We maintain switch rooms for utilities and build our own field equipment. We need a mobile inspection robot with an arm, so that nobody has to stand at live switchgear for rounds, routine switching or an emergency trip.

1. The base measures at most 1,200 × 700 mm in plan and turns round in a 1,300 mm aisle. The robot weighs at most 200 kg and drives at 0.5 m/s or more.
2. It stays on its wheels with the arm fully out to any side, on floors up to 5° out of level.
3. It works from 600 to 2,000 mm above the floor, at least 150 mm clear of its own side.
4. The arm carries 5 kg at its flange, tools included, out to 800 mm from the shoulder.
5. Without a tool change it turns a breaker's 14 mm square racking shaft (25 N m running, 60 N m peak), turns switch handles up to 18 mm wide with 1.2 N m, presses trip buttons with 40 N, and holds a discharge probe to a panel.
6. It takes thermal and visible pictures all round.
7. It runs 5 hours at an average of 380 W, then charges itself. Our stations have two contacts, 237 and 293 mm above the floor, at 48 V and 15 A.
8. It stops for people in its path and on touch. If power fails, the arm must not fall.
9. Tools fit ISO 9409-1-50-4-M6. The arm comes off whole and fits our test bench: four M8 and two 8 mm dowels on a 132 mm circle.
10. It works indoors, in dust, at 5 to 40 °C. The battery is changed with the robot on its wheels.
11. We need 60 a year. The maker has machining, sheet metal, welding, printing and painting, and suppliers for castings, forgings, mouldings, formed plastics, extrusions, gears, heat treatment, plating and circuit boards.

## Design

**Decisions**

1. **The stretched arm sets the loads.** I estimate 8.4 kg of upper arm at 0.21 m from the shoulder, 2.3 kg of forearm at 0.62 m, 2.6 kg of wrists at 0.86 m and the 5 kg load at 0.95 m. Together they give 100 N m. On a 166 kg robot that moves the centre of mass 100 / 1,628 = 61 mm sideways. The wheels stand 238 mm from the centreline, so 177 mm remain. The heavy parts therefore go low: the 26 kg battery stands on two rails just above the tub's floor.

2. **Four driven wheels, no springs.** Two driven wheels with castors would turn more easily, but need springs to keep their grip. One millimetre of spring travel across the 476 mm track moves a tool at 1.5 m height by 3 mm, and the racking socket has only 0.4 mm of play. So four solid 230 mm wheels are bolted rigidly to the tub, and the robot steers by driving its sides at different speeds. With the weight shared evenly, turning on the spot takes 407 N × 345/419 × 0.115 m = 39 N m a wheel at a friction of 1, and 28 N m on a smoother floor at 0.73. Each geared motor gives 40 N m, and 80 at peak. An unsprung wheel can lift on a bad floor; how uneven a floor may be before the robot rocks, or steers and brakes badly on the other three, has to be found before release.

3. **A lift, because a fixed shoulder can't reach past the base.** The shoulder stands at 1,238 mm, and the wrist reaches 817 mm from it. At 2,000 mm height that leaves √(817² − 762²) = 295 mm sideways, less than the base's half width of 300. With 300 mm of lift it is 674 mm. At 600 mm height, with the lift down, it is 510 mm.
   - About 30 kg rides on the lift, so it needs 300 N. A 1.27 N m motor on a 5 mm lead gives about 1,400 N. A ball screw runs back under load, so the motor has a brake.
   - The mast runs on two size 15 rails with four blocks, 180 mm apart in height. The rails sit on a 126 × 70 mm aluminium spine.
   - The spine alone sets the column's height. It meets the welded frame through slots, so weld distortion doesn't bend the rails.

4. **Two joint sizes, three of each, so far.** Large joints at the wrists too would add about 7.5 kg at 0.86 m, or 63 N m. The shoulder would then see 163 N m, above its gear's 150 N m peak.
   - Large joints have a size 25 strain-wave gear (67 N m rated, 150 peak), small ones a size 14 (7.8 and 28).
   - The load alone puts 5 × 9.81 × 0.16 = 8 N m on wrist 1.
   - Hollow shafts carry supply and data from joint to joint.
   - The upper arm's tube is 86 mm across. Even between the screw holes of its sockets it bears less than 10 MPa, so strength doesn't decide its size.

5. **Brakes that hold but let go before the gear does.** A spring-set pin catches a star wheel, which is clamped between two bronze washers on the motor shaft. At a friction of 0.2 the pack slips at 2 × 0.2 × 345 N × 14.3 mm = 2 N m, or 200 N m after the gear. That is twice the load and below the gear's momentary limit of 284 N m. A rigid pin would pass the whole shock to the gear. The price is play: if the pin lands on a tooth, the motor turns up to 60° before the next tooth stops it. Shoulder, elbow and wrist 1 together then let the stretched arm sink by up to 17 mm.

6. **One head with a tool at each end.** A tool changer would need a rack and a docking move for each task. Here a nutrunner points one way, a rotary gripper the other, and a push rod with the probe points out of the front. Half a turn of the wrist swaps spindle and gripper.
   - The fingers open to 20 mm and are 28 mm wide at the tip. 50 N across 28 mm holds 1.4 N m on a handle at least that long.
   - The drive shaft is 12 mm at its thinnest. 60 N m gives 177 MPa in shear there, and with the wrist's give the rings of its waist are loaded with 500 MPa. So it is 42CrMo4 at 46 HRC, which bears about 1,300.

7. **Racking only in one attitude.** 60 N m is twice what a wrist gear bears. With wrist 2 upright and turned a quarter, the spindle is square to all six axes. The torque then goes through the joints' crossed roller bearings (74 N m at a wrist) and loads no gear. In other poses the controller limits the spindle.

8. **Eyes, stops and supply.**
   - A laser scanner looks out of a 25 mm slot at each end. The slot's back stands 52 mm behind the scanner's axis and is 279 mm wide to each side, so each scanner sees about 101° either way. The flanks stay unwatched.
   - Safety edges at both ends and two stop buttons cut the power stages after a controlled stop.
   - A pan-tilt head on the column carries the thermal and zoom cameras.
   - The battery holds 48 V × 50 Ah = 2,400 Wh. Brass strips 140 × 28 mm at the stations' heights leave room for inexact docking.
   - The stations' 48 V can't fill the battery, whose 15 cells need 15 × 3.65 = 54.75 V, and would rush into an empty one, which has as little as 15 × 2.5 = 37.5 V. So a charger that steps up and down stands between strips and battery. The shelf is full, but the tub's floor has room behind the column. At 95 % efficiency the charger gives 0.95 × 48 × 15 / 54.75 = 12.5 A, and its 36 W of heat leave with the fans' air.
   - The tools' leads run in an outside conduit. It keeps base, shoulder and wrists within 180° of their middle pose.

**Making, at 60 a year**

- *Tub, frame and brackets:* laser-cut, folded S235 and sawn square tube, welded where they stay together. Lips and flanges give stiffness.
- *Body covers:* thermoformed ABS, 3 mm. They have curves that folding can't give, and the number doesn't carry injection moulds. Seams lie where each piece leaves its mould.
- *Joint housings and elbow:* sand-cast A356, each cast round one core and bored afterwards.
- *Spine and mast:* aluminium extrusions, sawn and drilled; the spine's rail face is milled. Closed ducts in the mast keep the cables off the ball screw.
- *Shafts, outputs, tubes and flanges:* turned. Bearing seats on the motor shafts are ground.
- *Joint caps and console:* printed.
- *Bought:* motors, gears, bearings, rails, ball screw, wheels, battery, charger, controllers, sensors, gripper and nutrunner.

**Assembly and service**

1. Weld and coat the tub. Fit fans, safety edges, hubs, drives, wheels and charger.
2. Draw the charger's leads up through the shelf, and bolt on the upper frame with its controllers and scanners.
3. Build the lift on the bench, lower it in and bolt down its foot. Tighten the slotted brackets last.
4. Fit camera head, seat, battery, console and covers.
5. Build each joint on the bench, and shim its brake to the slip torque there.
6. Join the arm from the foot outward, plug in the cables from above, close the caps, and fit head and conduit.

For service the battery slides out to the left on two rails, behind the side skirt and a screwed door; the four M8 screws that hold it are in the tub's right wall, the upper two behind the skirt. The arm comes off at four M8 screws, once its leads are unplugged and drawn out of the mast.

**Check against the brief**

| Need | Verdict |
|---|---|
| Base size | Met: 1,050 × 600 mm |
| Turning in 1,300 mm | Base met: 1,108 mm circle. Folded arm to be tested |
| Mass | Open: 166 kg by design; a rough estimate gives up to 177. That leaves 23 kg for the larger battery and joints, the flank sensors and the arm's skin, which are still to be weighed |
| Speed | Met: 300°/s × 115 mm = 0.60 m/s |
| 5° out of level | Met by estimate: tips at about 19° with the centre of mass near 0.5 m. To be tested |
| Working height and side reach | Met on the left: the wrist reaches 210 mm past the side at 600 mm, 374 at 2,000. On the right the arm gets low only with the lift 150 mm up, so at 150 mm past the side the wrist gets down only to 706 mm. Reaching 600 there with a tool hung below the wrist is to be tested |
| 5 kg at 800 mm | Met for movement only. Missed for continuous holding: about 90 N m against 67 rated at the shoulder, and over 8 against 7.8 at wrist 1. The tools take up to 4 of the 5 kg. Shoulder and wrist 1 need the next larger gear, and larger housings, because the present gears fill theirs. What this adds to the weight of arm and lift, and whether the shoulder still clears the camera head, is open |
| Racking | Met in the racking attitude only; access at each height to be tested |
| Handles | Opening met: 20 mm. 1.2 N m needs a handle at least 24 mm long; the grip is to be tested |
| Buttons and probe | Rod met at 50 N; pressing through the probe to be tested |
| Pictures | Met: ±170° pan, with the base turned for the rest and for what the arm hides |
| 5 hours | Not shown even when new: 0.8 × 2,400 Wh / 380 W = 5.05 h, but the usable 80 % is assumed and has to be measured, at 5 °C too. An aged battery misses it. To run 5 hours with 80 % of its capacity left, it must hold 5 × 380 / 0.8 / 0.8 = 2,969 Wh when new, or 62 Ah; still to be settled are its weight, its room in the tub and its way out past the left front wheel, which the present one clears by 7 mm |
| Charging | Met by estimate: the contact heights fit, and the charger's 12.5 A fill 50 Ah in 50 / 12.5 = 4 h; 62 Ah would take 5. Docking to be tested |
| People | Missed in part: scanners and safety edges cover the ends, but not the flanks, and the arm has no touch sensor. The edges also leave 48 mm of the width bare at each corner, and the scanners' beams, 450 mm up, pass over anyone lying down: the flanks' edges must reach round the corners, and a lower place for the beams has to be worked out. Scanners and safety edges on both flanks, and a touch-sensitive skin on the arm, must also stop the robot; the places of all these and the skin's weight have to be worked out. Stopping distance to be tested |
| Power failure | Holds after sinking by up to 17 mm; catching at full speed to be tested |
| Interfaces, battery change | Met: the tool flange has four M6 and a 6 mm dowel on a 50 mm circle round a 31.5 mm pilot; the arm's foot takes four M8 and two 8 mm dowels on 132 mm; the present battery slides out past the wheel with 7 mm to spare |
| Dust, 5 to 40 °C | To be tested: fans are filtered and joints have lip seals, but covers and joint caps have no gaskets, and need them if dust gets in |

One more limit: until the lift is 150 mm up, the base can't turn the arm out to the right, because the shoulder's cap would enter the camera head's circle; the arm then gets there only over the top. Brake wear of 0.3 mm takes 13 to 15 % off the slip torque, so each brake is tried at every start.

I haven't yet put the lower scanner beams, the flank and arm sensors, the two larger joints and the larger battery into the model that follows. All of them hold up its release, the battery too: even if a new 50 Ah one lasts 5.05 h, it falls short once it has lost just over 1 % of its capacity.

design.py (build123d, millimetres) builds the pieces and their assembly, and ends with product, the parts list, where each made piece names the folder of its shop programs. Its other words: bodies: what moves as one, the first standing still; joins: how the copies of a body hold; joints: a tree, each at 0 in the pose drawn; stops: copies that meet at the end of a range; couples: gears, screws, belts and cables; rolls: how it runs on the floor; springs: their two ends; cables: drawn only; order: each copy with the way it comes from, and how far; show: about six seconds of the product at work; along: threaded on before the wire is fixed; yearly: how many are made in a year; spec: the ratings, loads, sizes and flows of such a product; drives: what moves each axis; tools: tool points with their payload. Part 1 of 5:

FILE: design.py
"""Switchgear room operating robot: four-wheel base, lift column, six-axis arm and double-ended tool head."""

import collections
import math
from types import SimpleNamespace as Sizes

from build123d import *


# ---------------------------------------------------------------- stock, threads and fits
PITCH = {2.5: 0.45, 3: 0.5, 4: 0.7, 5: 0.8, 6: 1, 8: 1.25, 20: 1, 25: 1.5}  # M20 and M25 are fine
TAP_DRILL = {2.5: 2.05, 3: 2.5, 4: 3.3, 5: 4.2, 6: 5, 8: 6.8, 20: 19, 25: 23.5}
CLEARANCE = {2.5: 2.9, 3: 3.4, 4: 4.5, 5: 5.5, 6: 6.6, 8: 9}
CAP_HEAD = {2.5: 4.5, 3: 5.5, 4: 7, 5: 8.5, 6: 10, 8: 13}  # ISO 4762
HEX_KEY = {2.5: 2, 3: 2.5, 4: 3, 5: 4, 6: 5, 8: 6}
SUNK_HEAD, FLUSH = 2.24, 0.2  # ISO 10642, times the thread; and how far it sinks into a round wall
FOIL, LIGHT, THIN, SHEET, PLATE, SLAB = 0.91, 1.52, 1.9, 3.04, 3.42, 6.35  # stock gauges
SLIP, PRESS, BOND = 0.04, 0.03, 0.05  # on diameter: play of a pilot, interference of a hub, glue line
BEARING_GRIP, DOWEL_GRIP, SLIDE = 0.012, 0.02, 0.02  # k5 journals and N7 seats; dowels; and the play of what slides in by hand
CAST_SLIP, GROUND, END_FLOAT = 0.12, 0.3, 0.15  # on diameter: play in a casting's bore, grinding stock; and the room behind a circlip
LEAD_IN, EDGE_BREAK = 0.5, 0.5
SHEET_M = 3  # the largest thread that is tapped in sheet; larger screws go into clinch nuts
CLINCH = {4: (5.4, 7.9, 2), 5: (6.4, 8.7, 2), 6: (8.7, 11, 4)}  # shank, body, height
UP = (Align.CENTER, Align.CENTER, Align.MIN)
DOWN = (Align.CENTER, Align.CENTER, Align.MAX)
FAR = 1400  # a cutter that reaches past any piece

# ---------------------------------------------------------------- body covers
WALL, SEAM_GAP = 3, 0.5
CROWN = 700  # radius of both ends in plan
SKIRT_LOW, WAIST, DECK = 182, 359, 640
SEAM_X = 147  # between the side shells and the middle panels
SLOT_LOW, SLOT_HIGH, SLOT_END, SLOT_CORNER = 437, 462, 370, 10
# Level rows: z, half width, rear, front
BAND = [(WAIST, 290, -514, 514, 140), (383, 290, -514, 514, 140), (396, 287, -506, 506, 137), (420, 286, -500, 500, 136), (484, 286, -500, 500, 136)]
SLOPE = [BAND[-1], (553, 262, -456, 410, 112), (622, 218, -390, 290, 62)]
BEVEL = [SLOPE[-1], (DECK, 195, -367, 262, 40)]
ROOF_DRAFT = 1.2  # the top flanges rise toward the deck
SKIRT = [(SKIRT_LOW, 300, -520, 520, 125), (290, *BAND[0][1:]), (WAIST - SEAM_GAP, *BAND[0][1:])]
SKIRT_SPLIT = 385  # seam between the end and side skirts
BLISTER_Y, BLISTER_Z, BLISTER_D, BLISTER_H = 250, 252, 28, 14  # two round bosses on each side skirt
DECK_REAR, DECK_FRONT = -335, 232
# The scanners look out through open slots. Behind each, a black floor, back and roof close the body and tie the band to the end panel;
# two ribs stand under the floor
LINER_GLUE, LINER_EYE, RIB_TURN = 0.14, 60, 8.5
DOCK_Z, RECESS_Y, RECESS_W, RECESS_H = 262, 505, 160, 114
PORT_W, PORT_H = 120, 76  # opening behind the dock block and the grille
BLOCK_W, BLOCK_H, BLOCK_T = 156, 108, 10
STRIP_W, STRIP_H, STRIP_T, STRIP_PROUD, STRIP_PITCH, STRIP_R = 140, 28, 10, 3, 56, 4
STRIP_SCREW_X, TAG_WINDOW = 40, 25  # each strip's terminal lies on the brass, in a window of the block
DOCK_SCREWS, DOCK_SUNK = [(x, y) for x in (-68, 68) for y in (0, -48)], 4
RANGER_X, RANGER_Z, RANGER_D, RANGER_L, BEZEL_D, BEZEL_L, BEZEL_Y = 122, 503, 20, 30, 31.8, 28, -491  # each ranger's tail takes a lock nut behind its bezel
GRILLE_RANGER_X, SWITCH_HOLE = 45, 22.3
# The isolator has two poles on M8 studs: one breaks the battery's plus lead and the other the dock's
ISOLATOR = Sizes(up=7, case=60, depth=16, chamber=20, screws=48, neck=44, collar=3, well=7, studs=(26, 30), stud_l=12, boss=2)
CABLE_LUG = Sizes(palm=13, t=2, reach=23.5, tube=7.5, barrel=11)
BUMPER_Z, BUMPER_H, BUMPER_T, BUMPER_HALF, BUMPER_Y, BUMPER_SAG, BUMPER_SCREW_X = 161, 26, 20, 252, 525, 28, 80
ANTENNA_X, ANTENNA_Y, ANTENNA_H, ANTENNA_STUD = 137, 192, 150, 14
DECK_SCREWS = [(x, y) for x in (-120, 120) for y in (-195, 110)]
PANEL_SCREW_X, PANEL_SCREW_IN = 90, 11
SHELL_SCREW_X, SHELL_SCREW_Y = 179, (-100, 120)
RAIL_SCREW_Y, RAIL_SCREW_UP = (-300, 0, 300), 13  # side screws of shells and skirts
LUG, LUG_SCREW, LUG_GLUE, SKIRT_LUG_TURN, BAND_LUG_TURN = (28, 16, 16), 20, 0.1, 50, 10  # lugs hold the end skirts' corners and the bands to the shelf

# ---------------------------------------------------------------- chassis
TUB_HALF, TUB_END, TUB_LOW, SHELF_Z, TUB_LIP, TUB_BEND = 190, 390, 60, 352, 36, 5
SHELF_TOP = SHELF_Z + SHEET
SHELF_GAP = WALL + SHEET  # from the covers' outside
SHELF_SCREWS = [(x, y) for x in (-211, 211) for y in (-350, -120, 120, 350)]
MOTOR_HOLE, END_HOLE, BATTERY_HOLES, CHARGER_HOLE = (130, 360), (140, 420), [(-160, 150), (-160, 188)], (158, -215)
LOOM_HOLE, LOOM_HOLES = 30, [(side * x, end * y) for side in (-1, 1) for end in (-1, 1) for x, y in (MOTOR_HOLE, END_HOLE)] + BATTERY_HOLES + [CHARGER_HOLE]
SHELF_OPENINGS = [(190, -160, 48), (200, -325, -205), (180, 80, 190)]  # width, rear, front
# All fans blow into the closed tub. The air rises round the column, spreads over the controllers and leaves between the servo drives, down behind the side skirts
VENT, VENT_PITCH = (46, 88), (506, 250)
TOP_Z = DECK - WALL
TOP_PLAN = (188, -360, 255, 33)
TOP_OPENING = (152, -150, 45)
UPRIGHT, UPRIGHT_WALL, UPRIGHTS = 25.4, 2, [(x, y) for x in (-160, 160) for y in (-265, 225)]
SIDE_RAIL_L, SIDE_RAIL_H = 660, 50
NOSE_W, NOSE_LOW, NOSE_HIGH, BEND = 200, 136, 340, 3
FAN, FAN_T, FAN_HOLES, FAN_BORE, FAN_X, FAN_Z, FILTER_T = 80, 25, 71.5, 76, 55, 250, 10
BATTERY, BATTERY_Y, BATTERY_SCREWS = (334, 174, 230), 136, (130, 170)  # it slides out to the left on two rails, with the robot on its wheels
BATTERY_RAIL_L, BATTERY_RAIL_PITCH, HATCH_Z, HATCH = 360, 120, 205, (178, 238)
DOOR, DOOR_SCREWS = (216, 254), [(x, y) for x in (-99, 99) for y in (-30, 100)]
CHARGER, CHARGER_PLACE = (150, 110, 50), (100, -230)  # on the tub's floor behind the column, with its sockets under their hole in the shelf
SCANNER, SCANNER_Y, SCANNER_SEAT, SCANNER_EAR = 60, 425, 388, 38
SCAN_BACK, SCAN_UNDER = 365, 400  # cables stay behind the scanners' fields or under them
STAND_W, STAND_TOP, STAND_FOOT = 60, 104, 24

# ---------------------------------------------------------------- wheels
WHEEL_D, WHEEL_W, WHEEL_X, WHEEL_Y, RIM_D, TREAD_BLOCKS = 230, 70, 238, 345, 150, 44
WHEEL_MID = WHEEL_X - TUB_HALF  # this and the following run outward from the tub's wall
HUB_L, HUB_D, HUB_FLANGE_D, HUB_FLANGE_T = 56, 58, 84, 8
HUB_BEARING, HUB_BEARING_Z = (25, 47, 12), (10, 44)  # 6005
AXLE_FLANGE_D, AXLE_FLANGE_Z, AXLE_FACE, AXLE_PILOT, WHEEL_PCD, WHEEL_DISC = 60, 58, 68, 30, 45, 8
CLIP_D, CLIP_T, CLIP_GROOVE = 23.9, 1.2, 1.3  # DIN 471, 25
SERVO, SERVO_PCD, SERVO_PILOT, SERVO_SHAFT = 60, 70, 50, 14  # 60 mm servo flange
GEARBOX_L, WHEEL_MOTOR_L, WHEEL_SHAFT_END, KEY_W, KEYWAY_TO = 62, 100, 34, 5, 9.3

# ---------------------------------------------------------------- column and lift
AXIS_Y, SEAT_Z, COLUMN_TOP = -140, 1149, 1098  # the arm's first axis and its seat
SLEEVE_GAP = 2.5
SLEEVE_CROWN, SLEEVE_RIDGE = 400, 16  # each half's crown is centred so far past the seam, which gives it draft there
# Level rows: z, half width, rear, front, rear corner, front corner
SLEEVE = [(DECK + SLEEVE_GAP, 81, -152, 200, 45, 40), (870, 81, -152, 200, 45, 40), (955, 86, -226, 200, 84, 40), (1077, 86, -226, 200, 84, 40), (COLUMN_TOP, 78, -218, 192, 76, 32)]
SLEEVE_STUDS = [(690, 15), (1030, 20)]  # height and length
SLEEVE_VENT = Sizes(y=42, z=850, rings=3, pitch=9, hole=4.5)  # a round patch of holes in each side
STAY_Y, STAY_L, STAY_H = 145, 45, 24  # a second row of studs stands on stays of the post
PEDESTAL_D, PEDESTAL_BORE, PEDESTAL_LOW, SEAT_T, SEAT_RIM, SEAT_SUNK, SEAT_LOOM = 146.05, 139.7, 1063, 28, 19, 15, 34
GLAND_HOLE, CONDUIT_D = 25, 28
STROKE = 300
SPINE_W, SPINE_D, SPINE_WALL, SPINE_FRONT, SPINE_PORT, SPINE_Y = 126, 70, 5, 8, 9, -50
FOOT_T, FOOT_W, FOOT_L = 16, 148, 118
FOOT_SCREWS = (120, 95)
SPINE_MID, SPINE_LOW, SPINE_HIGH = SPINE_Y + SPINE_D / 2, TUB_LOW + PLATE + FOOT_T, COLUMN_TOP - SLAB
MAST_W, MAST_D, MAST_WALL, MAST_PORT, MAST_LOW, MAST_FOOT_T = 90, 50, 5, 7.5, 410, 12
DUCT, DUCT_WEB = (11, 22), 2  # a closed duct on each side keeps the cables off the ball screw
RAIL_X, RAIL_LOW, RAIL_L, RAIL_PITCH, RAIL_W, RAIL_SINK = 42, 400, 560, 60, 15, 5.3  # size 15 profile rail
RUNNER_H, RUNNER_W, RUNNER_L, RUNNER_HOLES, RUNNER_Z = 28, 34, 61.4, 26, (445, 625)
GUIDE_PIN, GUIDE_PIN_PROUD, GUIDE_PIN_Z = (4, 10), 3.5, (420, 680, 940)  # both rails and the right runners are pushed against dowels, then screwed down
CARRIAGE_W, CARRIAGE_L, CARRIAGE_T = 124, 250, 12
CARRIAGE_Y = SPINE_Y - RUNNER_H
SCREW_Y = CARRIAGE_Y - CARRIAGE_T - MAST_D / 2
MAST_SCREWS = [(x, z) for x in (-17, 17) for z in (480, 560, 640)]
DRIVE_LOW, DRIVE_HIGH, DRIVE_W, DRIVE_EAR_W, DRIVE_EAR_T, DRIVE_EAR_X, DRIVE_EAR_Z = 282, 365, 66, 118, 12, 50, (305, 350)
BLOCK_PIN = (6, 16)  # dowels place the drive block; the ball nut finds its place on the screw, with the mast run down
SCREW_BEARING, CAP_PCD = (15, 32, 9), 46  # 7002
SCREW_D, SCREW_LEAD, SCREW_L, NUT_D, NUT_PCD, NUT_FLANGE, NUT_L = 20, 5, 400, 36, 47, 10, 51
COUPLING_LOW, COUPLING_L, LIFT_MOTOR_L = 296, 34, 150
LIFT_SHAFT_L, LIFT_SHAFT_IN = 30, 19.9  # the 60 mm servo's standard shaft: it goes 16 into the coupling and ends 3 short of the ball screw
BUFFER_D, BUFFER_L, BUFFER_REACH = 15, 6, 30.5
STOP_W, STOP_D, STOP_H, STOP_SCREW_X, STOP_SCREW_Z, STOP_SUNK = 60, 38, 34, 18, 10, 6.5
BELLOWS_BORE, BELLOWS_FOLDS, RING_D, RING_SCREW_X, RING_SCREW_Y = 136, 45, 158, 22, -57
LOOP_REACH, LOOP_Y, LOOP_HOLD_Z, LOOP_LOW = 17, -30, 455, 180  # the lift's cable loops hang between holders on spine and mast
BRACE_W, BRACE_H, BRACE_L, BRACE_X, BRACE_Z, BRACE_Y = 100, 60, 72, 30, 677, 72
POST_W, POST_Y, POST_LIP, POST_SCREW_X, POST_SCREW_Y = 100, 183, 45, 38, 155
# The spine alone sets the column's height. Brace and post meet the welded frame in slots, which give 3.5 each way along and 1.5 across,
# and their screws are tightened last; the sleeves stand clear of the deck
FLOAT_SLOT, WIDE_WASHER = (12, 8), (15, 5.3, 1)  # ISO 7093 M5
POST_LOW, CLEAT_Z, CLEAT_H = 646, 661, 34
COLUMN_LOOM, POST_HOLE = (0, 112), 16

CONSOLE_Z, CONSOLE_H, CONSOLE_LOW_W, CONSOLE_TOP_W, CONSOLE_D, CONSOLE_STUD = 820, 132, 266, 250, 60, 20
CONSOLE_SEAM = (18, 1.2, 0.8)  # the groove round its case: above the middle, width and depth
CONSOLE_STUDS = [(x, y) for x in (-25, 25) for y in (-35, 35)]
CONSOLE_SCREWS = [(x, y) for x in (-116, 116) for y in (-57, 57)]
SCREEN, STOP_X, LIDAR_EAR = (140, 86), 100, 38
PAN_Y, PAN_D, PAN_H, PAN_PCD, TILT_Z = 132, 84, 70, 64, 1247
YOKE_W, POD_W, POD_H, POD_L = 76, 100, 90, 120

# ---------------------------------------------------------------- arm
UPPER_ARM, FOREARM, FOREARM_OFFSET = 425, 392.25, 119.7
POSE = Sizes(base=3.5, upper=-7.5, fore=64, wrist=90, flange=3.5)  # slew, three elevations, flange's slew
SLANT = 17  # of the caps' seams
CAP_SCREW_ANGLES, STANDOFF_ANGLES, BRAKE_ANGLE, BUS_ANGLE, OUTLET_ANGLE, LEAD_ANGLE = (0, 120, 240), (60, 180, 300), 120, 150, 90, 240
# All of a board's sockets stand on its top, under the cap. "port_plug" is the radius and angle of the one whose lead comes up from the port, at "slit"
STANDOFF, JOINT_STANDOFF, BOARD_T, RING_T, WAVE_H = 15, 20, 1.6, 2.5, 1.4
# The tail bearing holds the rotor both ways: its outer ring stands proud of the carrier and is nipped between a lip and the retainer,
# and the brake spring holds its inner ring on the shaft's shoulder with more than twice the wave generator's thrust
BEARING_NIP, RETAINER_ANGLES = 0.04, (80, 200, 320)
# The brake is a slip clutch: its star turns freely on the rotor shaft between two bronze washers, which are keyed to the shaft and pressed by a wave spring.
# Once the pin has caught the star, the washers slip at 2 N m (small: 0.4), which is 200 N m (40) at the joint: above the load, below the reducer's 284 (54)
# The stainless star and the washers are degreased and run dry. The slip is measured on the bench and set with shims of 0.1 to 0.9 in all on the spring;
# 0.3 of wear takes 15 % off it, and the controller tries each brake against its motor at every start
STAR_TEETH, STAR_FLAT, STAR_PLAY, SHIM, SHIM_ROOM, PIN_D, PIN_STROKE = 6, 0.7, 0.25, 0.5, 1.5, 4, 3
V_RING_H, DIAPHRAGM, LEAD_HOLE = 7.5, 0.5, 5.5
SOLENOID, SOLENOID_EAR = (12, 12, 13), 8.5
# A socket takes a spigot and a ring of radial countersunk screws; outside is the socket's radius.
# Where a joint comes off for service, a radial dowel clocks it and takes the torque; the other spigots are set in a jig and bonded with retaining compound
LARGE_PORT = Sizes(d=96, bore=84, length=12, outside=54, m=4, screw=12, count=6, start=0, pin=(5, 10))
SMALL_PORT = Sizes(d=62, bore=52, length=9, outside=35.5, m=3, screw=10, count=6, start=0, pin=(3, 8))
UPPER_END = Sizes(d=78, bore=66, length=14, outside=43, m=4, screw=10, count=6, start=30, pin=None)
FORE_END = Sizes(d=62, bore=52, length=12, outside=34.5, m=3, screw=8, count=6, start=30, pin=None)
ELBOW_END = Sizes(d=96, bore=84, length=12, outside=58.5, m=4, screw=16, count=6, start=0, pin=LARGE_PORT.pin)
NECK_END = Sizes(d=48, bore=38, length=12, outside=30.5, m=4, screw=12, count=4, start=45, pin=None)
CLOCK_ANGLE, CLOCK_IN = 90, 4  # the dowel's place round the port, and how far it reaches into the spigot; for service it is punched through between the output's screws
# A joint's z is its axis, with the cap above and the output below
LARGE = Sizes(
    name="Large", r=59, end=-57, mate=-62, top=65, edge=(18, 8.5), seam=38, port=LARGE_PORT, port_x=74, cap_pcd=102, cap_m=3, cap_wall=3,
    wall=5, seat=-20, rib=11, rib_bore=95, window=(14, 32), boss=(10, 14), floor=-65.8, hub=106,
    gear=25, gear_d=110, gear_pcd=102, out_d=85, out_pcd=75, gear_face=-56, ring_low=-46, ring_high=-28, brim=3, cup=63.5, cam=(-54, -44), m=4, count=8, gear_screw=35, out_screw=16, out_start=22.5,
    carrier_d=92, carrier_t=5, carrier_top=14, web=8.5, retainer=LIGHT, stator=85, stack=(-14.5, -1.5), winding=5.5, air=63, rotor=51, lead_r=36, leads=(12.4, 1.8),
    bearing=(25, 37, 7), bearing_name="6805", bore=19, cam_d=28, waist=32, hub_d=24, star=(42, 33, SHEET), rings=(40, 30), tube=(18, 14), board=(88, 14, 76), wire=5,
    bus_r=35, port_plug=(30, 0), slit=(49, 42), clip=(22.9, 1.2, 1.3), bush=(20, 8), wave=Sizes(d=36.6, bore=31, t=0.4, newtons=60), spring=Sizes(d=29, bore=25.4, t=0.3, turns=13, waves=3, free=7.1, newtons=345), shim=30,
    rated=67, peak=150, motor="85 x 13, 48 V, 1.4 N m", grams=Sizes(stack=164, coils=168, rotor=120, ring=480, cup=110, out=560, cam=160))
SMALL = Sizes(
    name="Small", r=37.5, end=-42, mate=-47, top=50, edge=(14, 12), seam=26, port=SMALL_PORT, port_x=46, cap_pcd=64, cap_m=2.5, cap_wall=2.5,
    wall=4, seat=-15, rib=8, rib_bore=57.4, window=(11, 18), boss=(7, 12), floor=-49, hub=66,
    gear=14, gear_d=70, gear_pcd=64, out_d=50, out_pcd=44, gear_face=-41, ring_low=-34, ring_high=-20.5, brim=2.5, cup=35.6, cam=(-39.5, -33), m=3, count=6, gear_screw=25, out_screw=12, out_start=15,
    carrier_d=55, carrier_t=3, carrier_top=12, web=6, retainer=FOIL, stator=50, stack=(-12.5, 1.5), winding=4, air=35, rotor=26, lead_r=20.5, leads=(8.4, 1.3),
    bearing=(17, 26, 5), bearing_name="6803", bore=11, cam_d=19, waist=22, hub_d=16, star=(26, 20.5, SHEET), rings=(26, 18), tube=(10, 8), board=(54, 8, 44), wire=3,
    bus_r=21, port_plug=(21, 90), slit=(30, 36), clip=(15.2, 1, 1.1), bush=(12, 6), wave=Sizes(d=25.6, bore=21.4, t=0.3, newtons=40), spring=Sizes(d=20, bore=17.3, t=0.15, turns=15, waves=3, free=6.2, newtons=105), shim=22,
    rated=7.8, peak=28, motor="50 x 14, 48 V, 0.42 N m", grams=Sizes(stack=69, coils=43, rotor=49, ring=200, cup=35, out=140, cam=35))
RIM_T = 3  # the bright ring of each output
ARM_FOOT_D, ARM_FOOT_BORE, ARM_FOOT_T, ARM_FOOT_H, ARM_FOOT_PCD, ARM_DOWEL = 149, 76.2, 12, 27, 132, 8  # four M8 and two dowels
FOOT_TURN = -30  # on its seat: the screws keep clear of the mast's
FLARE_L, UPPER_TUBE_BORE = 34, 76.2
ELBOW_REACH, ELBOW_KNUCKLE, ELBOW_WALL = 66, (22, 31), 5
NECK_L, NECK_D, COLLAR_T, FORE_TUBE_BORE = 70, 57, 2, 60.3
TOOL_L, TOOL_D, TOOL_PCD, TOOL_PILOT, TOOL_DOWEL = 35, 63, 50, 31.5, 6  # ISO 9409-1-50-4-M6
HOLDER_W, HOLDER_T, HOLDER_REACH = 22, 2.5, 20  # conduit holders: the ring stands so far off the tube
UPPER_HOLDER, FORE_HOLDER = (165, 157, 0), (116, 75, -45)  # from the joint, round the tube, and the ring's slant
# The tools' leads pass the first joint's hollow shaft and leave its housing at the back, by a saddle that carries the conduit's elbow. So the conduit turns
# with the shoulder, nothing overhangs the column's top, and elbow and hose stay outside the camera's pan circle
SADDLE = Sizes(angle=120, face=69.5, w=42, h=44, z=4, bore=TAP_DRILL[GLAND_HOLE], screws=(14, -14.5), swivel=20)

# ---------------------------------------------------------------- tool head: x along the tools, y up, z out of the flange
HEAD_HALF, HEAD_BASE_H, HEAD_BASE_T, HEAD_WEB = 33, 66, 12, 8
HEAD_FRONT, HEAD_TOP, HEAD_CHIN, HEAD_BOTTOM, HEAD_FLOOR = 128, 54, -44, -62, (18, 70)
CHEEK = [(0, -HEAD_BASE_H / 2), (HEAD_FLOOR[0] - 2, HEAD_BOTTOM), (HEAD_FLOOR[1] + 2, HEAD_BOTTOM), (90, HEAD_CHIN), (HEAD_FRONT, HEAD_CHIN), (HEAD_FRONT, HEAD_TOP), (120, HEAD_TOP), (56, HEAD_BASE_H / 2), (0, HEAD_BASE_H / 2)]
BASE_SCREW_Y, FRONT_SCREW_Y, FLOOR_SCREW_Z = (-27, -10, 10, 27), (-30, -13, 0, 13, 30), (24, 64)
TOOL_Z, UNIT, UNIT_HOLES, UNIT_MOTOR = 44, 56, 44, 42
SPINDLE_L, GRIPPER_L, SQUARE = 57, 27, 14  # the breaker's racking shaft is 14 square
CHUCK_L, CHUCK_D, BIT_L, BIT_D, BIT_END, BIT_BAR, BIT_FILLET, SOCKET_L, SOCKET_D = 43, 27, 42, 13.5, 20, 18, 2.5, 48, 27
BIT_RINGS, BIT_RING_D, BIT_RING_PITCH = 5, 12, 7
TOOL_HRC = 46  # 60 N m and the wrist's give load the rings of the bit's waist with 500 MPa, of about 1,300 that it then bears
# The spindle racks a breaker's truck: 0.11 N m through 300 to 1 give 25 N m, and the drive's current limit 60. For this wrist 2 stands upright and is turned
# a quarter, so that the spindle is square to all six axes: its torque comes back through the crossed roller bearings (74 N m at a wrist), and loads no gear.
SPINDLE_RATED, SPINDLE_PEAK, SPINDLE_PILOT = 25, 60, (44, 3)
TOOL_HUB, TOOL_HUB_Y, TOOL_HUB_SCREWS = (44, 24, 18), 38, 20
NECK_OF_GRIPPER, GRIP_HEAD, GRIP_COVER, JAW_TRAVEL = (28, 30), (42, 36, 56), (36, 40, 3), 10
FINGER_L, FINGER_ROOT, FINGER_TIP, FINGER_T, FINGER_PAD, FINGER_GRIP = 41, 34, 28, 6, 9, 22
PUSH_X, PUSH_D, PUSH_L, PUSH_EAR, PUSH_ROD, PUSH_STROKE = -8, 24, 57, 19, 75, 20
PROBE_R, PROBE_NOSE, PROBE_T, PROBE_SCREW_Y = 21, 25, 6, 15.5
EYE_X, EYE, EYE_SCREW_Y = 22, (25, 84, 25), 22.5
HEAD_GLAND, PUSH_LEAD_HOLE = (-12, 44), 10


# ================================================================ places and features
def facing(origin, way, x=None):
    """A place whose z points along way."""
    return Plane(origin=origin, z_dir=way, x_dir=x).location


FLIP = Rot(180, 0, 0)


def circle_of(pcd, angles, z=0, flip=False):
    """Places on a bolt circle, given by their number or their angles; flipped ones look down."""
    angles = [360 * k / angles for k in range(angles)] if isinstance(angles, int) else angles
    return [Rot(0, 0, a) * Pos(pcd / 2, 0, z) * (FLIP if flip else Pos()) for a in angles]


def grid_of(x_pitch, y_pitch, z=0, flip=False):
    return [Pos(i * x_pitch / 2, j * y_pitch / 2, z) * (FLIP if flip else Pos()) for i in (-1, 1) for j in (-1, 1)]


def radial(s, r=None):
    """The screws round a socket whose mouth is at z = 0 and looks up."""
    return [Rot(0, 0, s.start + 360 * k / s.count) * Pos(r or s.outside - FLUSH, 0, -s.length / 2) * Rot(0, 90, 0) for k in range(s.count)]


def clock_pin(s, r):
    """The dowel of such a socket."""
    return Rot(0, 0, CLOCK_ANGLE) * Pos(r, 0, -s.length / 2 - 0.5) * Rot(0, 90, 0)


def within(frame, places):
    return [frame * p for p in places]


CORNERS = (45, 135, 225, 315)
HOLES = []  # the holes of the pieces built so far, which the machine programs read


class Drilled(BasePartObject):
    """A hole down the -z of each place; depth is the metal that it passes, or the full diameter of a blind hole."""

    _applies_to = [BuildPart._tag]

    def __init__(self, places, d, depth, blind=False, tap=0, ream=False, sink=0, counterbore=None, above=0):
        r, core = d / 2, TAP_DRILL[tap] / 2 if tap else d / 2
        drilled = depth + blind * (2 * PITCH[tap] if tap else 1 if ream else 0)
        if sink:
            mouth = [(sink / 2, above), (sink / 2, 0), (r, r - sink / 2)]
        elif counterbore:
            mouth = [(counterbore[0] / 2, above), (counterbore[0] / 2, -counterbore[1]), (r, -counterbore[1])]
        else:
            mouth = [(r, above)]
        floor = [(core, -depth), (core, -drilled), (0, -drilled - 0.6 * core)] if blind else [(0, -depth)]
        corners = dict.fromkeys([(0, above), *mouth, (r, -depth), *floor])
        cutter = Solid.revolve(Face(Wire.make_polygon([(x, 0, z) for x, z in corners])), 360, Axis.Z)
        HOLES.extend(Sizes(place=p, d=d, depth=depth, drilled=drilled, blind=blind, tap=tap, ream=ream, sink=sink, counterbore=counterbore) for p in places)
        with Locations(*places):
            super().__init__(cutter, mode=Mode.SUBTRACT)


def tapped(places, m, depth, blind=True, above=0):
    Drilled(places, m, depth, blind=blind, tap=m, above=above)


def clearance(places, m, depth):
    Drilled(places, CLEARANCE[m], depth)


def countersunk(places, m, depth, above=0):
    Drilled(places, CLEARANCE[m], depth, sink=SUNK_HEAD * m, above=above)


def counterbored(places, m, depth, sunk):
    Drilled(places, CLEARANCE[m], depth, counterbore=(CAP_HEAD[m] + 1, sunk))


def clinch_holes(places, m, depth):
    Drilled(places, CLINCH[m][0], depth)


def socket_holes(frame, s):
    countersunk(within(frame, radial(s)), s.m, s.outside - s.d / 2 + 1, above=1)
    if s.pin:
        Drilled([frame * clock_pin(s, s.outside)], s.pin[0] - DOWEL_GRIP, s.outside - s.d / 2 + 0.5, ream=True, above=1)


def spigot_holes(frame, s):
    tapped(within(frame, radial(s, s.d / 2)), s.m, (s.d - s.bore) / 2 + 0.5, blind=False)
    if s.pin:
        Drilled([frame * clock_pin(s, s.d / 2)], s.pin[0] + SLIDE, (s.d - s.bore) / 2 + 0.5, ream=True)


def half_section(*corners):
    """The outline of a turned piece from corners (diameter, z), or (diameter, z, chamfer)."""
    points = []
    for before, (d, z, *size), after in zip(corners[-1:] + corners[:-1], corners, corners[1:] + corners[:1]):
        here = Vector(d / 2, z)
        points += [here + (Vector(c[0] / 2, c[1]) - here).normalized() * size[0] for c in (before, after)] if size else [here]
    return Face(Wire.make_polygon([(p.X, 0, p.Y) for p in points]))


def spigot_corners(s, z, way):
    """Shoulder, chamfered tip and bore of a spigot that stands on z and points up (1) or down (-1)."""
    return (s.d - SLIP, z), (s.d - SLIP, z + way * s.length, LEAD_IN), (s.bore, z + way * s.length, LEAD_IN)


def make_ring(outer, bore, low, high):
    with BuildPart() as ring:
        revolve(half_section((bore, low), (outer, low), (outer, high), (bore, high)), Axis.Z)
    return ring.part


def folded_section(corners, t, radius):
    """A strip of thickness t to the left of a line through square corners (x, z), with that inside radius."""
    points = [Vector(*c) for c in corners]
    left = [Vector(-(b - a).Y, (b - a).X).normalized() * t for a, b in zip(points, points[1:])]
    inner = [points[0] + left[0], *(p + a + b for p, a, b in zip(points[1:], left, left[1:])), points[-1] + left[-1]]
    with BuildSketch() as strip:
        Polygon(*points, *inner[::-1], align=None)
        for p, q, a, b in zip(points[1:], inner[1:], left, left[1:]):
            for corner, r in zip((q, p) if a.cross(b).Z > 0 else (p, q), (radius, radius + t)):
                fillet(strip.vertices().sort_by_distance(corner)[0], r)
    return Plane.XZ * strip.sketch


def plan(half, rear, front, corner, front_corner=None, crown=CROWN):
    """An outline with straight sides, round corners and crowned ends."""
    ends = []
    for end, way, r in ((rear, -1, corner), (front, 1, front_corner or corner)):
        lean = math.asin((half - r) / (crown - r))
        y = end - way * (crown - (crown - r) * math.cos(lean))
        ends.append((Vector(half, y), Vector(half - r + r * math.sin(lean), y + way * r * math.cos(lean)), Vector(0, end), r))
    (side_0, bend_0, tip_0, r_0), (side_1, bend_1, tip_1, r_1) = ends
    other = lambda p: Vector(-p.X, p.Y)
    with BuildSketch() as outline:
        with BuildLine():
            Line(side_0, side_1)
            RadiusArc(side_1, bend_1, -r_1)
            ThreePointArc(bend_1, tip_1, other(bend_1))
            RadiusArc(other(bend_1), other(side_1), -r_1)
            Line(other(side_1), other(side_0))
            RadiusArc(other(side_0), other(bend_0), -r_0)
            ThreePointArc(other(bend_0), tip_0, bend_0)
            RadiusArc(bend_0, side_0, -r_0)
        make_face()
    return outline.sketch.face()


def inset(row, side, rear=None, front=None):
    """A plan's sizes, drawn in by so much."""
    rear, front = rear or side, front or side
    return (row[0] - side, row[1] + rear, row[2] - front, *(r - side for r in row[3:]))


def zone(x=(-FAR, FAR), y=(-FAR, FAR), z=(-FAR, FAR)):
    return Solid.make_box(x[1] - x[0], y[1] - y[0], z[1] - z[0], Plane((x[0], y[0], z[0])))


def lofted(rows, ruled=True, crown=CROWN):
    return Solid.make_loft([plan(*row[1:], crown=crown).outer_wire().moved(Pos(0, 0, row[0])) for row in rows], ruled)


def leans(rows):
    """For each step between two rows: how far the side, the rear and the front lean in, in radians."""
    return [[math.atan2(way * (a[k] - b[k]), b[0] - a[0]) for k, way in ((1, 1), (2, -1), (3, 1))] for a, b in zip(rows, rows[1:])]


def inner_row(row, below, above, drop=None):
    """The row one wall further in, at a crease between two sets of leans."""
    if drop is None:
        drop = max((WALL * math.sin((a + b) / 2) / math.cos((a - b) / 2) for a, b in zip(below, above)), key=abs)
    steps = [sum((WALL - drop * math.sin(t)) / math.cos(t) for t in pair) / 2 for pair in zip(below, above)]
    return (row[0] - drop, *inset(row[1:], *steps))


def inner_rows(rows):
    steps = leans(rows)
    creases = [inner_row(row, a, b) for row, a, b in zip(rows[1:], steps, steps[1:])]
    return [inner_row(rows[0], steps[0], steps[0], 1), *creases, inner_row(rows[-1], steps[-1], steps[-1], -1)]


# ================================================================ covers: thermoformed ABS
def roof(way):
    """The top of the cover that faces that way; it starts from the bevel's upper edge."""
    way, (_, half, rear, front, _) = Vector(way), BEVEL[1]
    edge = (half * way.X, (front if way.Y > 0 else -rear) * way.Y, DECK)
    return Plane(edge, z_dir=way * math.tan(math.radians(ROOF_DRAFT)) + (0, 0, 1))


def on_roof(way, points):
    return [Pos(Axis((x, y, 0), (0, 0, 1)).intersect(roof(way))) for x, y in points]


def upper_body(way, inside=False):
    """Band, rounded slope and bevel in one solid, or the room within them."""
    band, slope, bevel = BAND, SLOPE, BEVEL
    if inside:
        (low, high), (edge,) = leans(SLOPE), leans(BEVEL)
        start, middle, end = ([a + (b - a) * share for a, b in zip(low, high)] for share in (-0.5, 0.5, 1.5))
        upright = inset(BAND[-1][1:], WALL)
        slope = [(inner_row(SLOPE[0], (0, 0, 0), start)[0], *upright), inner_row(SLOPE[1], middle, middle), inner_row(SLOPE[2], end, edge)]
        band, bevel = [*inner_rows(BAND)[:-2], (BAND[-2][0], *upright), slope[0]], [slope[2], inner_row(BEVEL[1], edge, edge, WALL)]
    past = [b + (b - a) / 4 for a, b in zip(*bevel)]
    with BuildPart() as body:
        add([lofted(band), lofted(slope, ruled=False), lofted([bevel[0], past])])
        split(bisect_by=roof(way).offset(-WALL * inside), keep=Keep.BOTTOM)
    return body.part


def upper_skin(way):
    return upper_body(way) - upper_body(way, inside=True)


MIDDLE = (SEAM_GAP / 2 - SEAM_X, SEAM_X - SEAM_GAP / 2)


def side_screws(side, z):
    return [facing((side * BAND[0][1], y, z), (side, 0, 0)) for y in RAIL_SCREW_Y]


def shell_screws(side):
    return on_roof((side, 0), [(side * SHELL_SCREW_X, y) for y in SHELL_SCREW_Y])


def panel_screws(end):
    return on_roof((0, end), [(x, (DECK_FRONT if end > 0 else DECK_REAR) + end * PANEL_SCREW_IN) for x in (-PANEL_SCREW_X, PANEL_SCREW_X)])


def make_side_shell(side):
    with BuildPart() as shell:
        add(upper_skin((1, 0)))
        add(zone(x=(SEAM_X + SEAM_GAP / 2, FAR)), mode=Mode.INTERSECT)
        with BuildSketch(Plane.YZ):
            with Locations(*[(end * (SLOT_END + 100), (SLOT_LOW + SLOT_HIGH) / 2) for end in (-1, 1)]):
                RectangleRounded(200, SLOT_HIGH - SLOT_LOW, SLOT_CORNER)
        extrude(amount=FAR, mode=Mode.SUBTRACT)
        if side < 0:
            mirror(about=Plane.YZ, mode=Mode.REPLACE)
        countersunk(shell_screws(side) + side_screws(side, WAIST + RAIL_SCREW_UP), SHEET_M, WALL + 1, above=1)
    return shell.part


RANGERS = [facing((x, BEZEL_Y, RANGER_Z), (0, -1, 0)) for x in (-RANGER_X, RANGER_X)]


def make_end_panel(end):
    with BuildPart() as panel:
        add(upper_skin((0, end)))
        add(zone(MIDDLE, (DECK_FRONT + SEAM_GAP, FAR) if end > 0 else (-FAR, DECK_REAR - SEAM_GAP), (SLOT_HIGH, FAR)), mode=Mode.INTERSECT)
        if end < 0:
            Drilled(RANGERS, BEZEL_D + 0.2, BEZEL_L)
        countersunk(panel_screws(end), SHEET_M, WALL + 1, above=1)
    return panel.part


def make_band():
    with BuildPart() as band:
        add(upper_skin((0, -1)))
        add(zone(MIDDLE, (-FAR, 0), (0, SLOT_LOW)), mode=Mode.INTERSECT)
    return band.part


LINER_PLAN = inset(BAND[-1][1:], WALL + LINER_GLUE)


def make_slot_liner():
    with BuildPart() as liner:
        with BuildSketch():
            add(plan(*LINER_PLAN))
            split(bisect_by=Plane.XZ.offset(SLOT_END))
        extrude(amount=WALL)
        Drilled([Pos(0, -SCANNER_Y, WALL)], LINER_EYE, WALL)
    return liner.part


def make_slot_back():
    with BuildPart() as back:
        Box(2 * (LINER_PLAN[0] - 4), SLOT_HIGH - SLOT_LOW, WALL, align=(Align.CENTER, Align.MIN, Align.MIN))
    return back.part


def make_slot_rib():
    """Its x runs inward from the band's lower edge, and its y up from the shelf."""
    rows = inner_rows(BAND)[1:3] + [(z, *inset(BAND[-1][1:], WALL)) for z in (BAND[-2][0], SLOT_LOW - WALL)]
    edge = [(rear - BAND[0][2] - WALL + LINER_GLUE, z - SHELF_TOP) for z, _, rear, *_ in rows]
    length = -BAND[0][2] - SLOT_END - 25
    with BuildPart() as rib:
        with BuildSketch():
            Polygon((length, 0), (length, edge[-1][1]), *edge[::-1], (LINER_GLUE, 0), align=None)
        extrude(amount=WALL / 2, both=True)
    return rib.part


DOCK = facing((0, -RECESS_Y, DOCK_Z), (0, -1, 0), (1, 0, 0))  # the floor of the rear recess


def skirt_body(inside=False):
    """The skirt with its rear recess, or the room within it."""
    grow = 2 * WALL * math.tan(math.radians(22.5)) * inside
    with BuildPart() as body:
        add(lofted(inner_rows(SKIRT) if inside else SKIRT))
        for z in (0, 16):
            with BuildSketch(Plane(DOCK).offset(z - WALL * inside)):
                RectangleRounded(RECESS_W + grow + 2 * z, RECESS_H + grow + 2 * z, 4 + grow / 2 + z)
        loft(ruled=True, mode=Mode.SUBTRACT)
    return body.part


def dock_screws(z):
    return [Pos(x, y, z) for x, y in DOCK_SCREWS]


def make_end_skirt():
    with BuildPart() as skirt:
        add(skirt_body())
        add(skirt_body(inside=True), mode=Mode.SUBTRACT)
        add(zone(y=(-FAR, -SKIRT_SPLIT - SEAM_GAP)), mode=Mode.INTERSECT)
        with BuildSketch(Plane(DOCK)):
            RectangleRounded(PORT_W, PORT_H, 6)
        extrude(amount=2 * WALL, both=True, mode=Mode.SUBTRACT)
        clearance(within(DOCK, dock_screws(0)), SHEET_M, WALL)
    return skirt.part


def side_skirt_body(inside=False):
    """The skirt with its bosses, or the room within it."""
    top = BLISTER_D / 2 - WALL * math.tan(math.radians(22.5)) * inside
    with BuildPart() as body:
        add(lofted(inner_rows(SKIRT) if inside else SKIRT))
        with Locations(*[facing((SKIRT[0][1] - WALL * inside, y, BLISTER_Z), (1, 0, 0)) for y in (-BLISTER_Y, BLISTER_Y)]):
            Cone(top + BLISTER_H, top, BLISTER_H, align=DOWN)
    return body.part


def make_side_skirt():
    with BuildPart() as skirt:
        add(side_skirt_body())
        add(side_skirt_body(inside=True), mode=Mode.SUBTRACT)
        add(zone((0, FAR), (-SKIRT_SPLIT, SKIRT_SPLIT)), mode=Mode.INTERSECT)
        countersunk(side_screws(1, WAIST - RAIL_SCREW_UP), SHEET_M, WALL + 1)
    return skirt.part


def on_band(turn):
    """On the shelf at the rear band's inside, so many degrees round its crown each way."""
    return [Pos(0, BAND[0][2] + WALL + CROWN, SHELF_TOP) * Rot(0, 0, side * turn - 90) * Pos(CROWN, 0, 0) for side in (-1, 1)]


def cover_lugs():
    """Within the rear end, each with its z away from the shelf and its x toward the cover: two under the shelf for the skirt, and two on it for the band."""
    half, rear, _, corner = inset(BAND[0][1:], WALL)
    centre = rear + CROWN - math.sqrt((CROWN - corner) ** 2 - (half - corner) ** 2)
    skirt = [Pos(side * (half - corner), centre, SHELF_Z) * Rot(0, 0, side * SKIRT_LUG_TURN - 90) * Pos(corner, 0, 0) * FLIP for side in (-1, 1)]
    return skirt, on_band(BAND_LUG_TURN)


LUG_HOLE = Pos(-LUG_SCREW, 0, 0) * FLIP


def make_cover_lug():
    corner = BAND[0][4] - WALL
    with BuildPart() as lug:
        with BuildSketch():
            Rectangle(*LUG[:2], align=(Align.MAX, Align.CENTER))
            with Locations((-corner, 0)):
                Circle(corner - LUG_GLUE, mode=Mode.INTERSECT)
        extrude(amount=LUG[2])
        Drilled([LUG_HOLE], 2.3, 9, blind=True)
    return lug.part


def sleeve_body(side, inside=False):
    rows = [(z, half + SLEEVE_RIDGE, *rest) for z, half, *rest in (inner_rows(SLEEVE) if inside else SLEEVE)]
    faces = lofted(rows, crown=SLEEVE_CROWN).moved(Pos(-side * SLEEVE_RIDGE, 0, 0)).faces()
    return Solid(Shell([Face(f.outer_wire()) if f.is_planar else f for f in faces]))  # its sides are true planes


def within_sleeves(row):
    half, *rest = inset(row[1:], WALL + 1)
    left, right = (plan(half + SLEEVE_RIDGE, *rest, crown=SLEEVE_CROWN).moved(Pos(side * SLEEVE_RIDGE, 0, 0)) for side in (-1, 1))
    return left & right


def sleeve_studs(side, out, rows=(SPINE_MID, STAY_Y)):
    """On the side of the spine and the stays (out = 0), or on the sleeve over them (1)."""
    return [facing((side * (SPINE_W / 2 + out * (length + WALL)), y, z), (side, 0, 0)) for y in rows for z, length in SLEEVE_STUDS]


CONSOLE = facing((0, POST_Y + CONSOLE_STUD, CONSOLE_Z), (0, 1, 0), (-1, 0, 0))  # its back
CONSOLE_LOOM = CONSOLE_STUDS[-1][0]


def vent_holes(side):
    v = SLEEVE_VENT
    return within(facing((side * SLEEVE[0][1], v.y, v.z), (side, 0, 0)), [p for k in range(v.rings + 1) for p in circle_of(2 * k * v.pitch, 6 * k or 1)])


def make_sleeve(side):
    with BuildPart() as sleeve:
        add(sleeve_body(side))
        add(sleeve_body(side, inside=True), mode=Mode.SUBTRACT)
        add(zone(x=(SEAM_GAP, FAR) if side > 0 else (-FAR, -SEAM_GAP)), mode=Mode.INTERSECT)
        countersunk(sleeve_studs(side, 1), 4, WALL + 1)
        Drilled(vent_holes(side), SLEEVE_VENT.hole, WALL + 1, above=1)
        Drilled([CONSOLE * Pos(-side * CONSOLE_LOOM, y) for y in (CONSOLE_STUDS[0][1], 0, CONSOLE_STUDS[1][1])], 13, 3 * WALL)
    return sleeve.part


def make_deck():
    with BuildPart() as deck:
        with BuildSketch(Plane.XY.offset(TOP_Z)):
            with Locations((0, (DECK_REAR + DECK_FRONT) / 2)):
                RectangleRounded(2 * MIDDLE[1], DECK_FRONT - DECK_REAR, 1)
            add(within_sleeves(SLEEVE[0]), mode=Mode.SUBTRACT)
        extrude(amount=SHEET)
        countersunk([Pos(x, y, TOP_Z + SHEET) for x, y in DECK_SCREWS], SHEET_M, SHEET)
        clearance(antennas(TOP_Z + SHEET), 8, SHEET)
    return deck.part


def antennas(z):
    return [Pos(x, ANTENNA_Y, z) for x in (-ANTENNA_X, ANTENNA_X)]


def bezel_blank():
    core = TAP_DRILL[RANGER_D]
    with BuildPart() as blank:
        revolve(half_section((core, 0, 2.5), (BEZEL_D, 0, 1), (BEZEL_D, -BEZEL_L, LEAD_IN), (core, -BEZEL_L, LEAD_IN)), Axis.Z)
    return blank.part


def make_bezel():
    with BuildPart() as bezel:
        add(bezel_blank())
        tapped([Pos()], RANGER_D, BEZEL_L, blind=False)
    return bezel.part


STRIPS = [Pos(0, y, BLOCK_T + STRIP_PROUD - STRIP_T) for y in (-STRIP_PITCH / 2 + 3, STRIP_PITCH / 2 + 3)]
STRIP_SCREWS = [Pos(x, 0, 0) * FLIP for x in (-STRIP_SCREW_X, STRIP_SCREW_X)]
STRIP_BOLTS = [Pos(0, s.position.Y, 0) * p for s in STRIPS for p in STRIP_SCREWS]
TERMINALS = [s * FLIP for s in STRIPS]


def make_dock_block():
    with BuildPart() as block:
        with BuildSketch():
            RectangleRounded(BLOCK_W, BLOCK_H, 4)
        extrude(amount=BLOCK_T)
        for strip in STRIPS:
            with BuildSketch(Plane(strip)):
                RectangleRounded(STRIP_W + 0.3, STRIP_H + 0.3, STRIP_R)
            extrude(amount=STRIP_T, mode=Mode.SUBTRACT)
        with Locations(*STRIPS):
            Cylinder(TAG_WINDOW / 2, BLOCK_T, align=DOWN, mode=Mode.SUBTRACT)
        clearance(STRIP_BOLTS, 4, STRIPS[0].position.Z)
        counterbored(dock_screws(BLOCK_T), SHEET_M, BLOCK_T, DOCK_SUNK)
    return block.part


def make_dock_strip():
    with BuildPart() as strip:
        with BuildSketch():
            RectangleRounded(STRIP_W, STRIP_H, STRIP_R)
        extrude(amount=STRIP_T)
        tapped([*STRIP_SCREWS, FLIP], 4, 6.5)
    return strip.part


GRILLE_RANGERS = [Pos(x, ISOLATOR.up, THIN) for x in (-GRILLE_RANGER_X, GRILLE_RANGER_X)]
ISOLATOR_AT = Pos(0, ISOLATOR.up, THIN)
ISOLATOR_SCREWS = grid_of(ISOLATOR.screws, ISOLATOR.screws)


def make_grille():
    with BuildPart() as grille:
        with BuildSketch():
            RectangleRounded(BLOCK_W, BLOCK_H, 4)
            with Locations((0, -31)), GridLocations(38, 7, 3, 2):
                SlotOverall(34, 4, mode=Mode.SUBTRACT)
            with Locations((0, -17)), GridLocations(87, 7, 2, 2):
                SlotOverall(23, 4, mode=Mode.SUBTRACT)
        extrude(amount=THIN)
        Drilled(GRILLE_RANGERS, RANGER_D + 0.3, THIN)
        Drilled([ISOLATOR_AT], ISOLATOR.neck + 0.5, THIN)
        clearance(within(ISOLATOR_AT, ISOLATOR_SCREWS), 4, THIN)
        clearance(dock_screws(THIN), SHEET_M, THIN)
    return grille.part


def console_outline(wall=0):
    with BuildSketch() as outline:
        low, top, high = CONSOLE_LOW_W / 2 - wall, CONSOLE_TOP_W / 2 - wall, CONSOLE_H / 2 - wall
        Polygon((-low, -high), (low, -high), (top, high), (-top, high), align=None)
        fillet(outline.vertices(), 8 - wall)
    return outline.sketch


LIDAR_AT = facing((0, CONSOLE_H / 2, CONSOLE_D / 2), (0, 1, 0), (1, 0, 0))
LIDAR_SCREWS = [Pos(x, 0, 0) for x in (-LIDAR_EAR, LIDAR_EAR)]


def make_console():
    with BuildPart() as console:
        extrude(console_outline(), CONSOLE_D)
        with BuildPart(mode=Mode.SUBTRACT):
            height, width, depth = CONSOLE_SEAM
            add(zone(y=(height - width / 2, height + width / 2)))
            extrude(Pos(0, 0, depth) * console_outline(depth), CONSOLE_D, mode=Mode.SUBTRACT)
        extrude(Pos(0, 0, WALL + 1) * console_outline(WALL), CONSOLE_D, mode=Mode.SUBTRACT)
        with BuildSketch():  # bosses for the plate and the lidar
            with Locations(*[(x + math.copysign(4, x), y + math.copysign(2, y)) for x, y in CONSOLE_SCREWS]):
                RectangleRounded(18, 13, 3)
            with Locations((-LIDAR_EAR, CONSOLE_H / 2 - 6), (LIDAR_EAR, CONSOLE_H / 2 - 6)):
                RectangleRounded(9, 11, 2)
            add(console_outline(1), mode=Mode.INTERSECT)
        extrude(amount=CONSOLE_D)
        Drilled([Pos(x, y, CONSOLE_D) for x, y in CONSOLE_SCREWS] + within(LIDAR_AT, LIDAR_SCREWS), 2.3, 9, blind=True)
        clearance([Pos(x, y, WALL + 1) for x, y in CONSOLE_STUDS], 5, WALL + 1)
        Drilled([Pos(x, 0, WALL + 1) for x in (-CONSOLE_LOOM, CONSOLE_LOOM)], 13, WALL + 1)
        Drilled([LIDAR_AT], 10, WALL)
    return console.part

STOPS = [Pos(x, 12, THIN) for x in (-STOP_X, STOP_X)]
SCREEN_SCREWS = grid_of(SCREEN[0] - 20, SCREEN[1] + 12, THIN)


def make_console_plate():
    with BuildPart() as plate:
        with BuildSketch():
            add(console_outline())
            RectangleRounded(*SCREEN, 3, mode=Mode.SUBTRACT)
        extrude(amount=THIN)
        Drilled(STOPS, SWITCH_HOLE, THIN)
        clearance(SCREEN_SCREWS + [Pos(x, y, THIN) for x, y in CONSOLE_SCREWS], 3, THIN)
    return plate.part


# ================================================================ chassis: laser-cut, bent and welded steel
FLOOR = TUB_LOW + PLATE
WHEELS = {(side, end): facing((side * TUB_HALF, end * WHEEL_Y, WHEEL_D / 2), (side, 0, 0), (0, 0, 1)) for side in (-1, 1) for end in (-1, 1)}
TUB_LINE = [(-TUB_HALF - TUB_LIP, SHELF_Z - PLATE), (-TUB_HALF, SHELF_Z - PLATE), (-TUB_HALF, TUB_LOW), (TUB_HALF, TUB_LOW), (TUB_HALF, SHELF_Z - PLATE), (TUB_HALF + TUB_LIP, SHELF_Z - PLATE)]
FOOT_BOLTS = within(Pos(0, SPINE_MID), grid_of(*FOOT_SCREWS, TUB_LOW, flip=True))
BATTERY_AT = Pos(TUB_HALF - PLATE - BATTERY[0] / 2, BATTERY_Y, FLOOR + UPRIGHT)
CHARGER_AT = Pos(*CHARGER_PLACE, FLOOR)
BATTERY_TAPS = within(facing((BATTERY[0] / 2, 0, BATTERY[2] / 2), (1, 0, 0), (0, 1, 0)), grid_of(*BATTERY_SCREWS))
BATTERY_BOLTS = within(Pos(PLATE, 0, 0) * BATTERY_AT, BATTERY_TAPS)
DOOR_AT = facing((-TUB_HALF, BATTERY_Y, HATCH_Z), (-1, 0, 0), (0, -1, 0))
TUB_NUTS = [DOOR_AT * Pos(x, y, -PLATE) * FLIP for x, y in DOOR_SCREWS] + [Pos(x, y, SHELF_Z - PLATE) * FLIP for x, y in SHELF_SCREWS]


def make_tub():
    with BuildPart() as tub:
        extrude(folded_section(TUB_LINE, PLATE, TUB_BEND), TUB_END, both=True)
        with BuildSketch(Plane.YZ):  # the floor's ends are open to the hand under the skirts: their edges are broken
            with Locations((-TUB_END, TUB_LOW), (TUB_END, TUB_LOW)):
                RegularPolygon(EDGE_BREAK, 4)
        extrude(amount=TUB_HALF, both=True, mode=Mode.SUBTRACT)
        for wheel in WHEELS.values():
            Drilled([wheel], SERVO_PILOT + 2, PLATE)
            clearance(within(wheel, circle_of(SERVO_PCD, CORNERS)), 5, PLATE)
        with BuildSketch(Plane(DOOR_AT)):
            RectangleRounded(*HATCH, 6)
        extrude(amount=-PLATE, mode=Mode.SUBTRACT)
        clearance(FOOT_BOLTS + BATTERY_BOLTS, 8, PLATE)
        clinch_holes(TUB_NUTS, 6, PLATE)
        tapped(within(CHARGER_AT, ear_screws(CHARGER)), SHEET_M, PLATE, blind=False)
    return tub.part


def make_battery_door():
    with BuildPart() as door:
        with BuildSketch():
            RectangleRounded(*DOOR, 10)
        extrude(amount=THIN)
        clearance([Pos(x, y, THIN) for x, y in DOOR_SCREWS], 6, THIN)
    return door.part


BULKHEAD = facing((0, -TUB_END, 0), (0, 1, 0), (-1, 0, 0))  # its outer face, looking into the tub
FANS = [Pos(x, FAN_Z, PLATE) for x in (-FAN_X, FAN_X)]


def make_bulkhead():
    with BuildPart() as bulkhead:
        with BuildSketch():
            with Locations((0, FLOOR)):
                RectangleRounded(2 * (TUB_HALF - PLATE), SHELF_Z - FLOOR - 1, TUB_BEND + 1, align=(Align.CENTER, Align.MIN))
        extrude(amount=PLATE)
        for fan in FANS:
            Drilled([fan], FAN_BORE, PLATE)
            clearance(within(fan, grid_of(FAN_HOLES, FAN_HOLES)), 4, PLATE)
    return bulkhead.part


NOSE_Y = RECESS_Y - WALL
NOSE_LINE = [(TUB_END, NOSE_LOW), (NOSE_Y, NOSE_LOW), (NOSE_Y, NOSE_HIGH), (TUB_END, NOSE_HIGH)]
NOSE_AT = Rot(0, 0, -90)  # from the piece to the rear end
BUMPER_SCREWS = [facing((x, SHEET - NOSE_Y, BUMPER_Z), (0, 1, 0)) for x in (-BUMPER_SCREW_X, 0, BUMPER_SCREW_X)]


def make_nose():
    with BuildPart() as nose:
        extrude(folded_section(NOSE_LINE, SHEET, BEND), NOSE_W / 2, both=True)
        with BuildSketch(Plane(NOSE_AT.inverse() * DOCK)):
            RectangleRounded(PORT_W, PORT_H, 6)
        extrude(amount=-WALL - SHEET, mode=Mode.SUBTRACT)
        tapped(within(NOSE_AT.inverse() * DOCK, dock_screws(-WALL)), SHEET_M, SHEET, blind=False)
        clearance(within(NOSE_AT.inverse(), BUMPER_SCREWS), 5, SHEET)
    return nose.part


# Units on the shelf: size across and along their ears, height, and the places where they stand
UNITS = {
    "Arm controller": ((150, 240, 110), [Pos(0, -265) * Rot(0, 0, 90)]),
    "Computer": ((150, 220, 70), [Pos(0, 135) * Rot(0, 0, 90)]),
    "Safety controller": ((70, 90, 80), [Pos(-70, 290) * Rot(0, 0, 90)]),
    "Radio switch": ((70, 90, 40), [Pos(70, 290) * Rot(0, 0, 90)]),
    "Converter 24 V": ((70, 110, 38), [Pos(-165, -110)]),
    "Converter 12 V": ((70, 110, 38), [Pos(-165, 45)]),
    "Contactor": ((46, 46, 62), [Pos(150, 20)]),
    "Main fuse": ((26, 56, 30), [Pos(150, 110)]),
    "Servo drive": ((40, 120, 90), [Pos(x, y) for x in (-250, 250) for y in (-250, 250, 0)]),
}
EAR, EAR_T = 14, 3
POWER_BOARD, POWER_BOARD_AT, POWER_BOARD_HOLES = (80, 130), Pos(150, -110), (70, 120)
POWER_PLUGS = Sizes(minus=(0, 54), switched=(21, 54), live=(-21, 54), feed=(-21, 40), safety=(-2, -56), coil=(14, -56), drives=(29, 0), arm=(16, -20), converter=(-16, 0), dock=(-24, -48))
STANDS = [Pos(0, y) for y in (-SCANNER_Y, SCANNER_Y)]
STAND_SCREWS = [Pos(x * (STAND_TOP / 2 + STAND_FOOT - 8), 0) for x in (-1, 1)]


def ear_screws(size, z=0):
    return [Pos(x, way * (size[1] + EAR) / 2, z) for way in (-1, 1) for x in ((0,) if size[0] < 100 else (-size[0] / 3, size[0] / 3))]


def opening(width, rear, front):
    with Locations((0, (rear + front) / 2)):
        RectangleRounded(width, front - rear, 6, mode=Mode.SUBTRACT)


def make_shelf():
    top = Pos(0, 0, SHELF_TOP)
    with BuildPart() as shelf:
        with BuildSketch(Plane.XY.offset(SHELF_Z)):
            add(plan(*inset(BAND[0][1:], SHELF_GAP)))
            for sizes in SHELF_OPENINGS:
                opening(*sizes)
            with GridLocations(*VENT_PITCH, 2, 2):
                RectangleRounded(*VENT, 6, mode=Mode.SUBTRACT)
        extrude(amount=SHEET)
        Drilled([top * Pos(*p) for p in LOOM_HOLES], LOOM_HOLE, SHEET)
        Drilled([top * Pos(*p) for p in UPRIGHTS], 6, SHEET)  # vents of the uprights
        clearance([top * Pos(*p) for p in SHELF_SCREWS], 6, SHEET)
        clearance([Rot(0, 0, turn) * lug * LUG_HOLE * FLIP for turn in (0, 180) for lugs in cover_lugs() for lug in lugs], SHEET_M, SHEET)
        tapped([top * place * p for size, places in UNITS.values() for place in places for p in ear_screws(size)] + [top * s * p for s in STANDS for p in STAND_SCREWS], SHEET_M, SHEET, blind=False)
        tapped(within(top * POWER_BOARD_AT, grid_of(*POWER_BOARD_HOLES)), 3, SHEET, blind=False)
    return shelf.part


SIDE_RAIL = facing((BAND[0][1] - SHELF_GAP, 0, WAIST), (1, 0, 0), (0, 1, 0))


def make_side_rail():
    with BuildPart() as rail:
        with BuildSketch():
            RectangleRounded(SIDE_RAIL_L, SIDE_RAIL_H - 4, 4)
        extrude(amount=SHEET)
        tapped([Pos(x, y, SHEET) for x in RAIL_SCREW_Y for y in (-RAIL_SCREW_UP, RAIL_SCREW_UP)], SHEET_M, SHEET, blind=False)
    return rail.part


UPRIGHT_L = TOP_Z - SHEET - SHELF_TOP
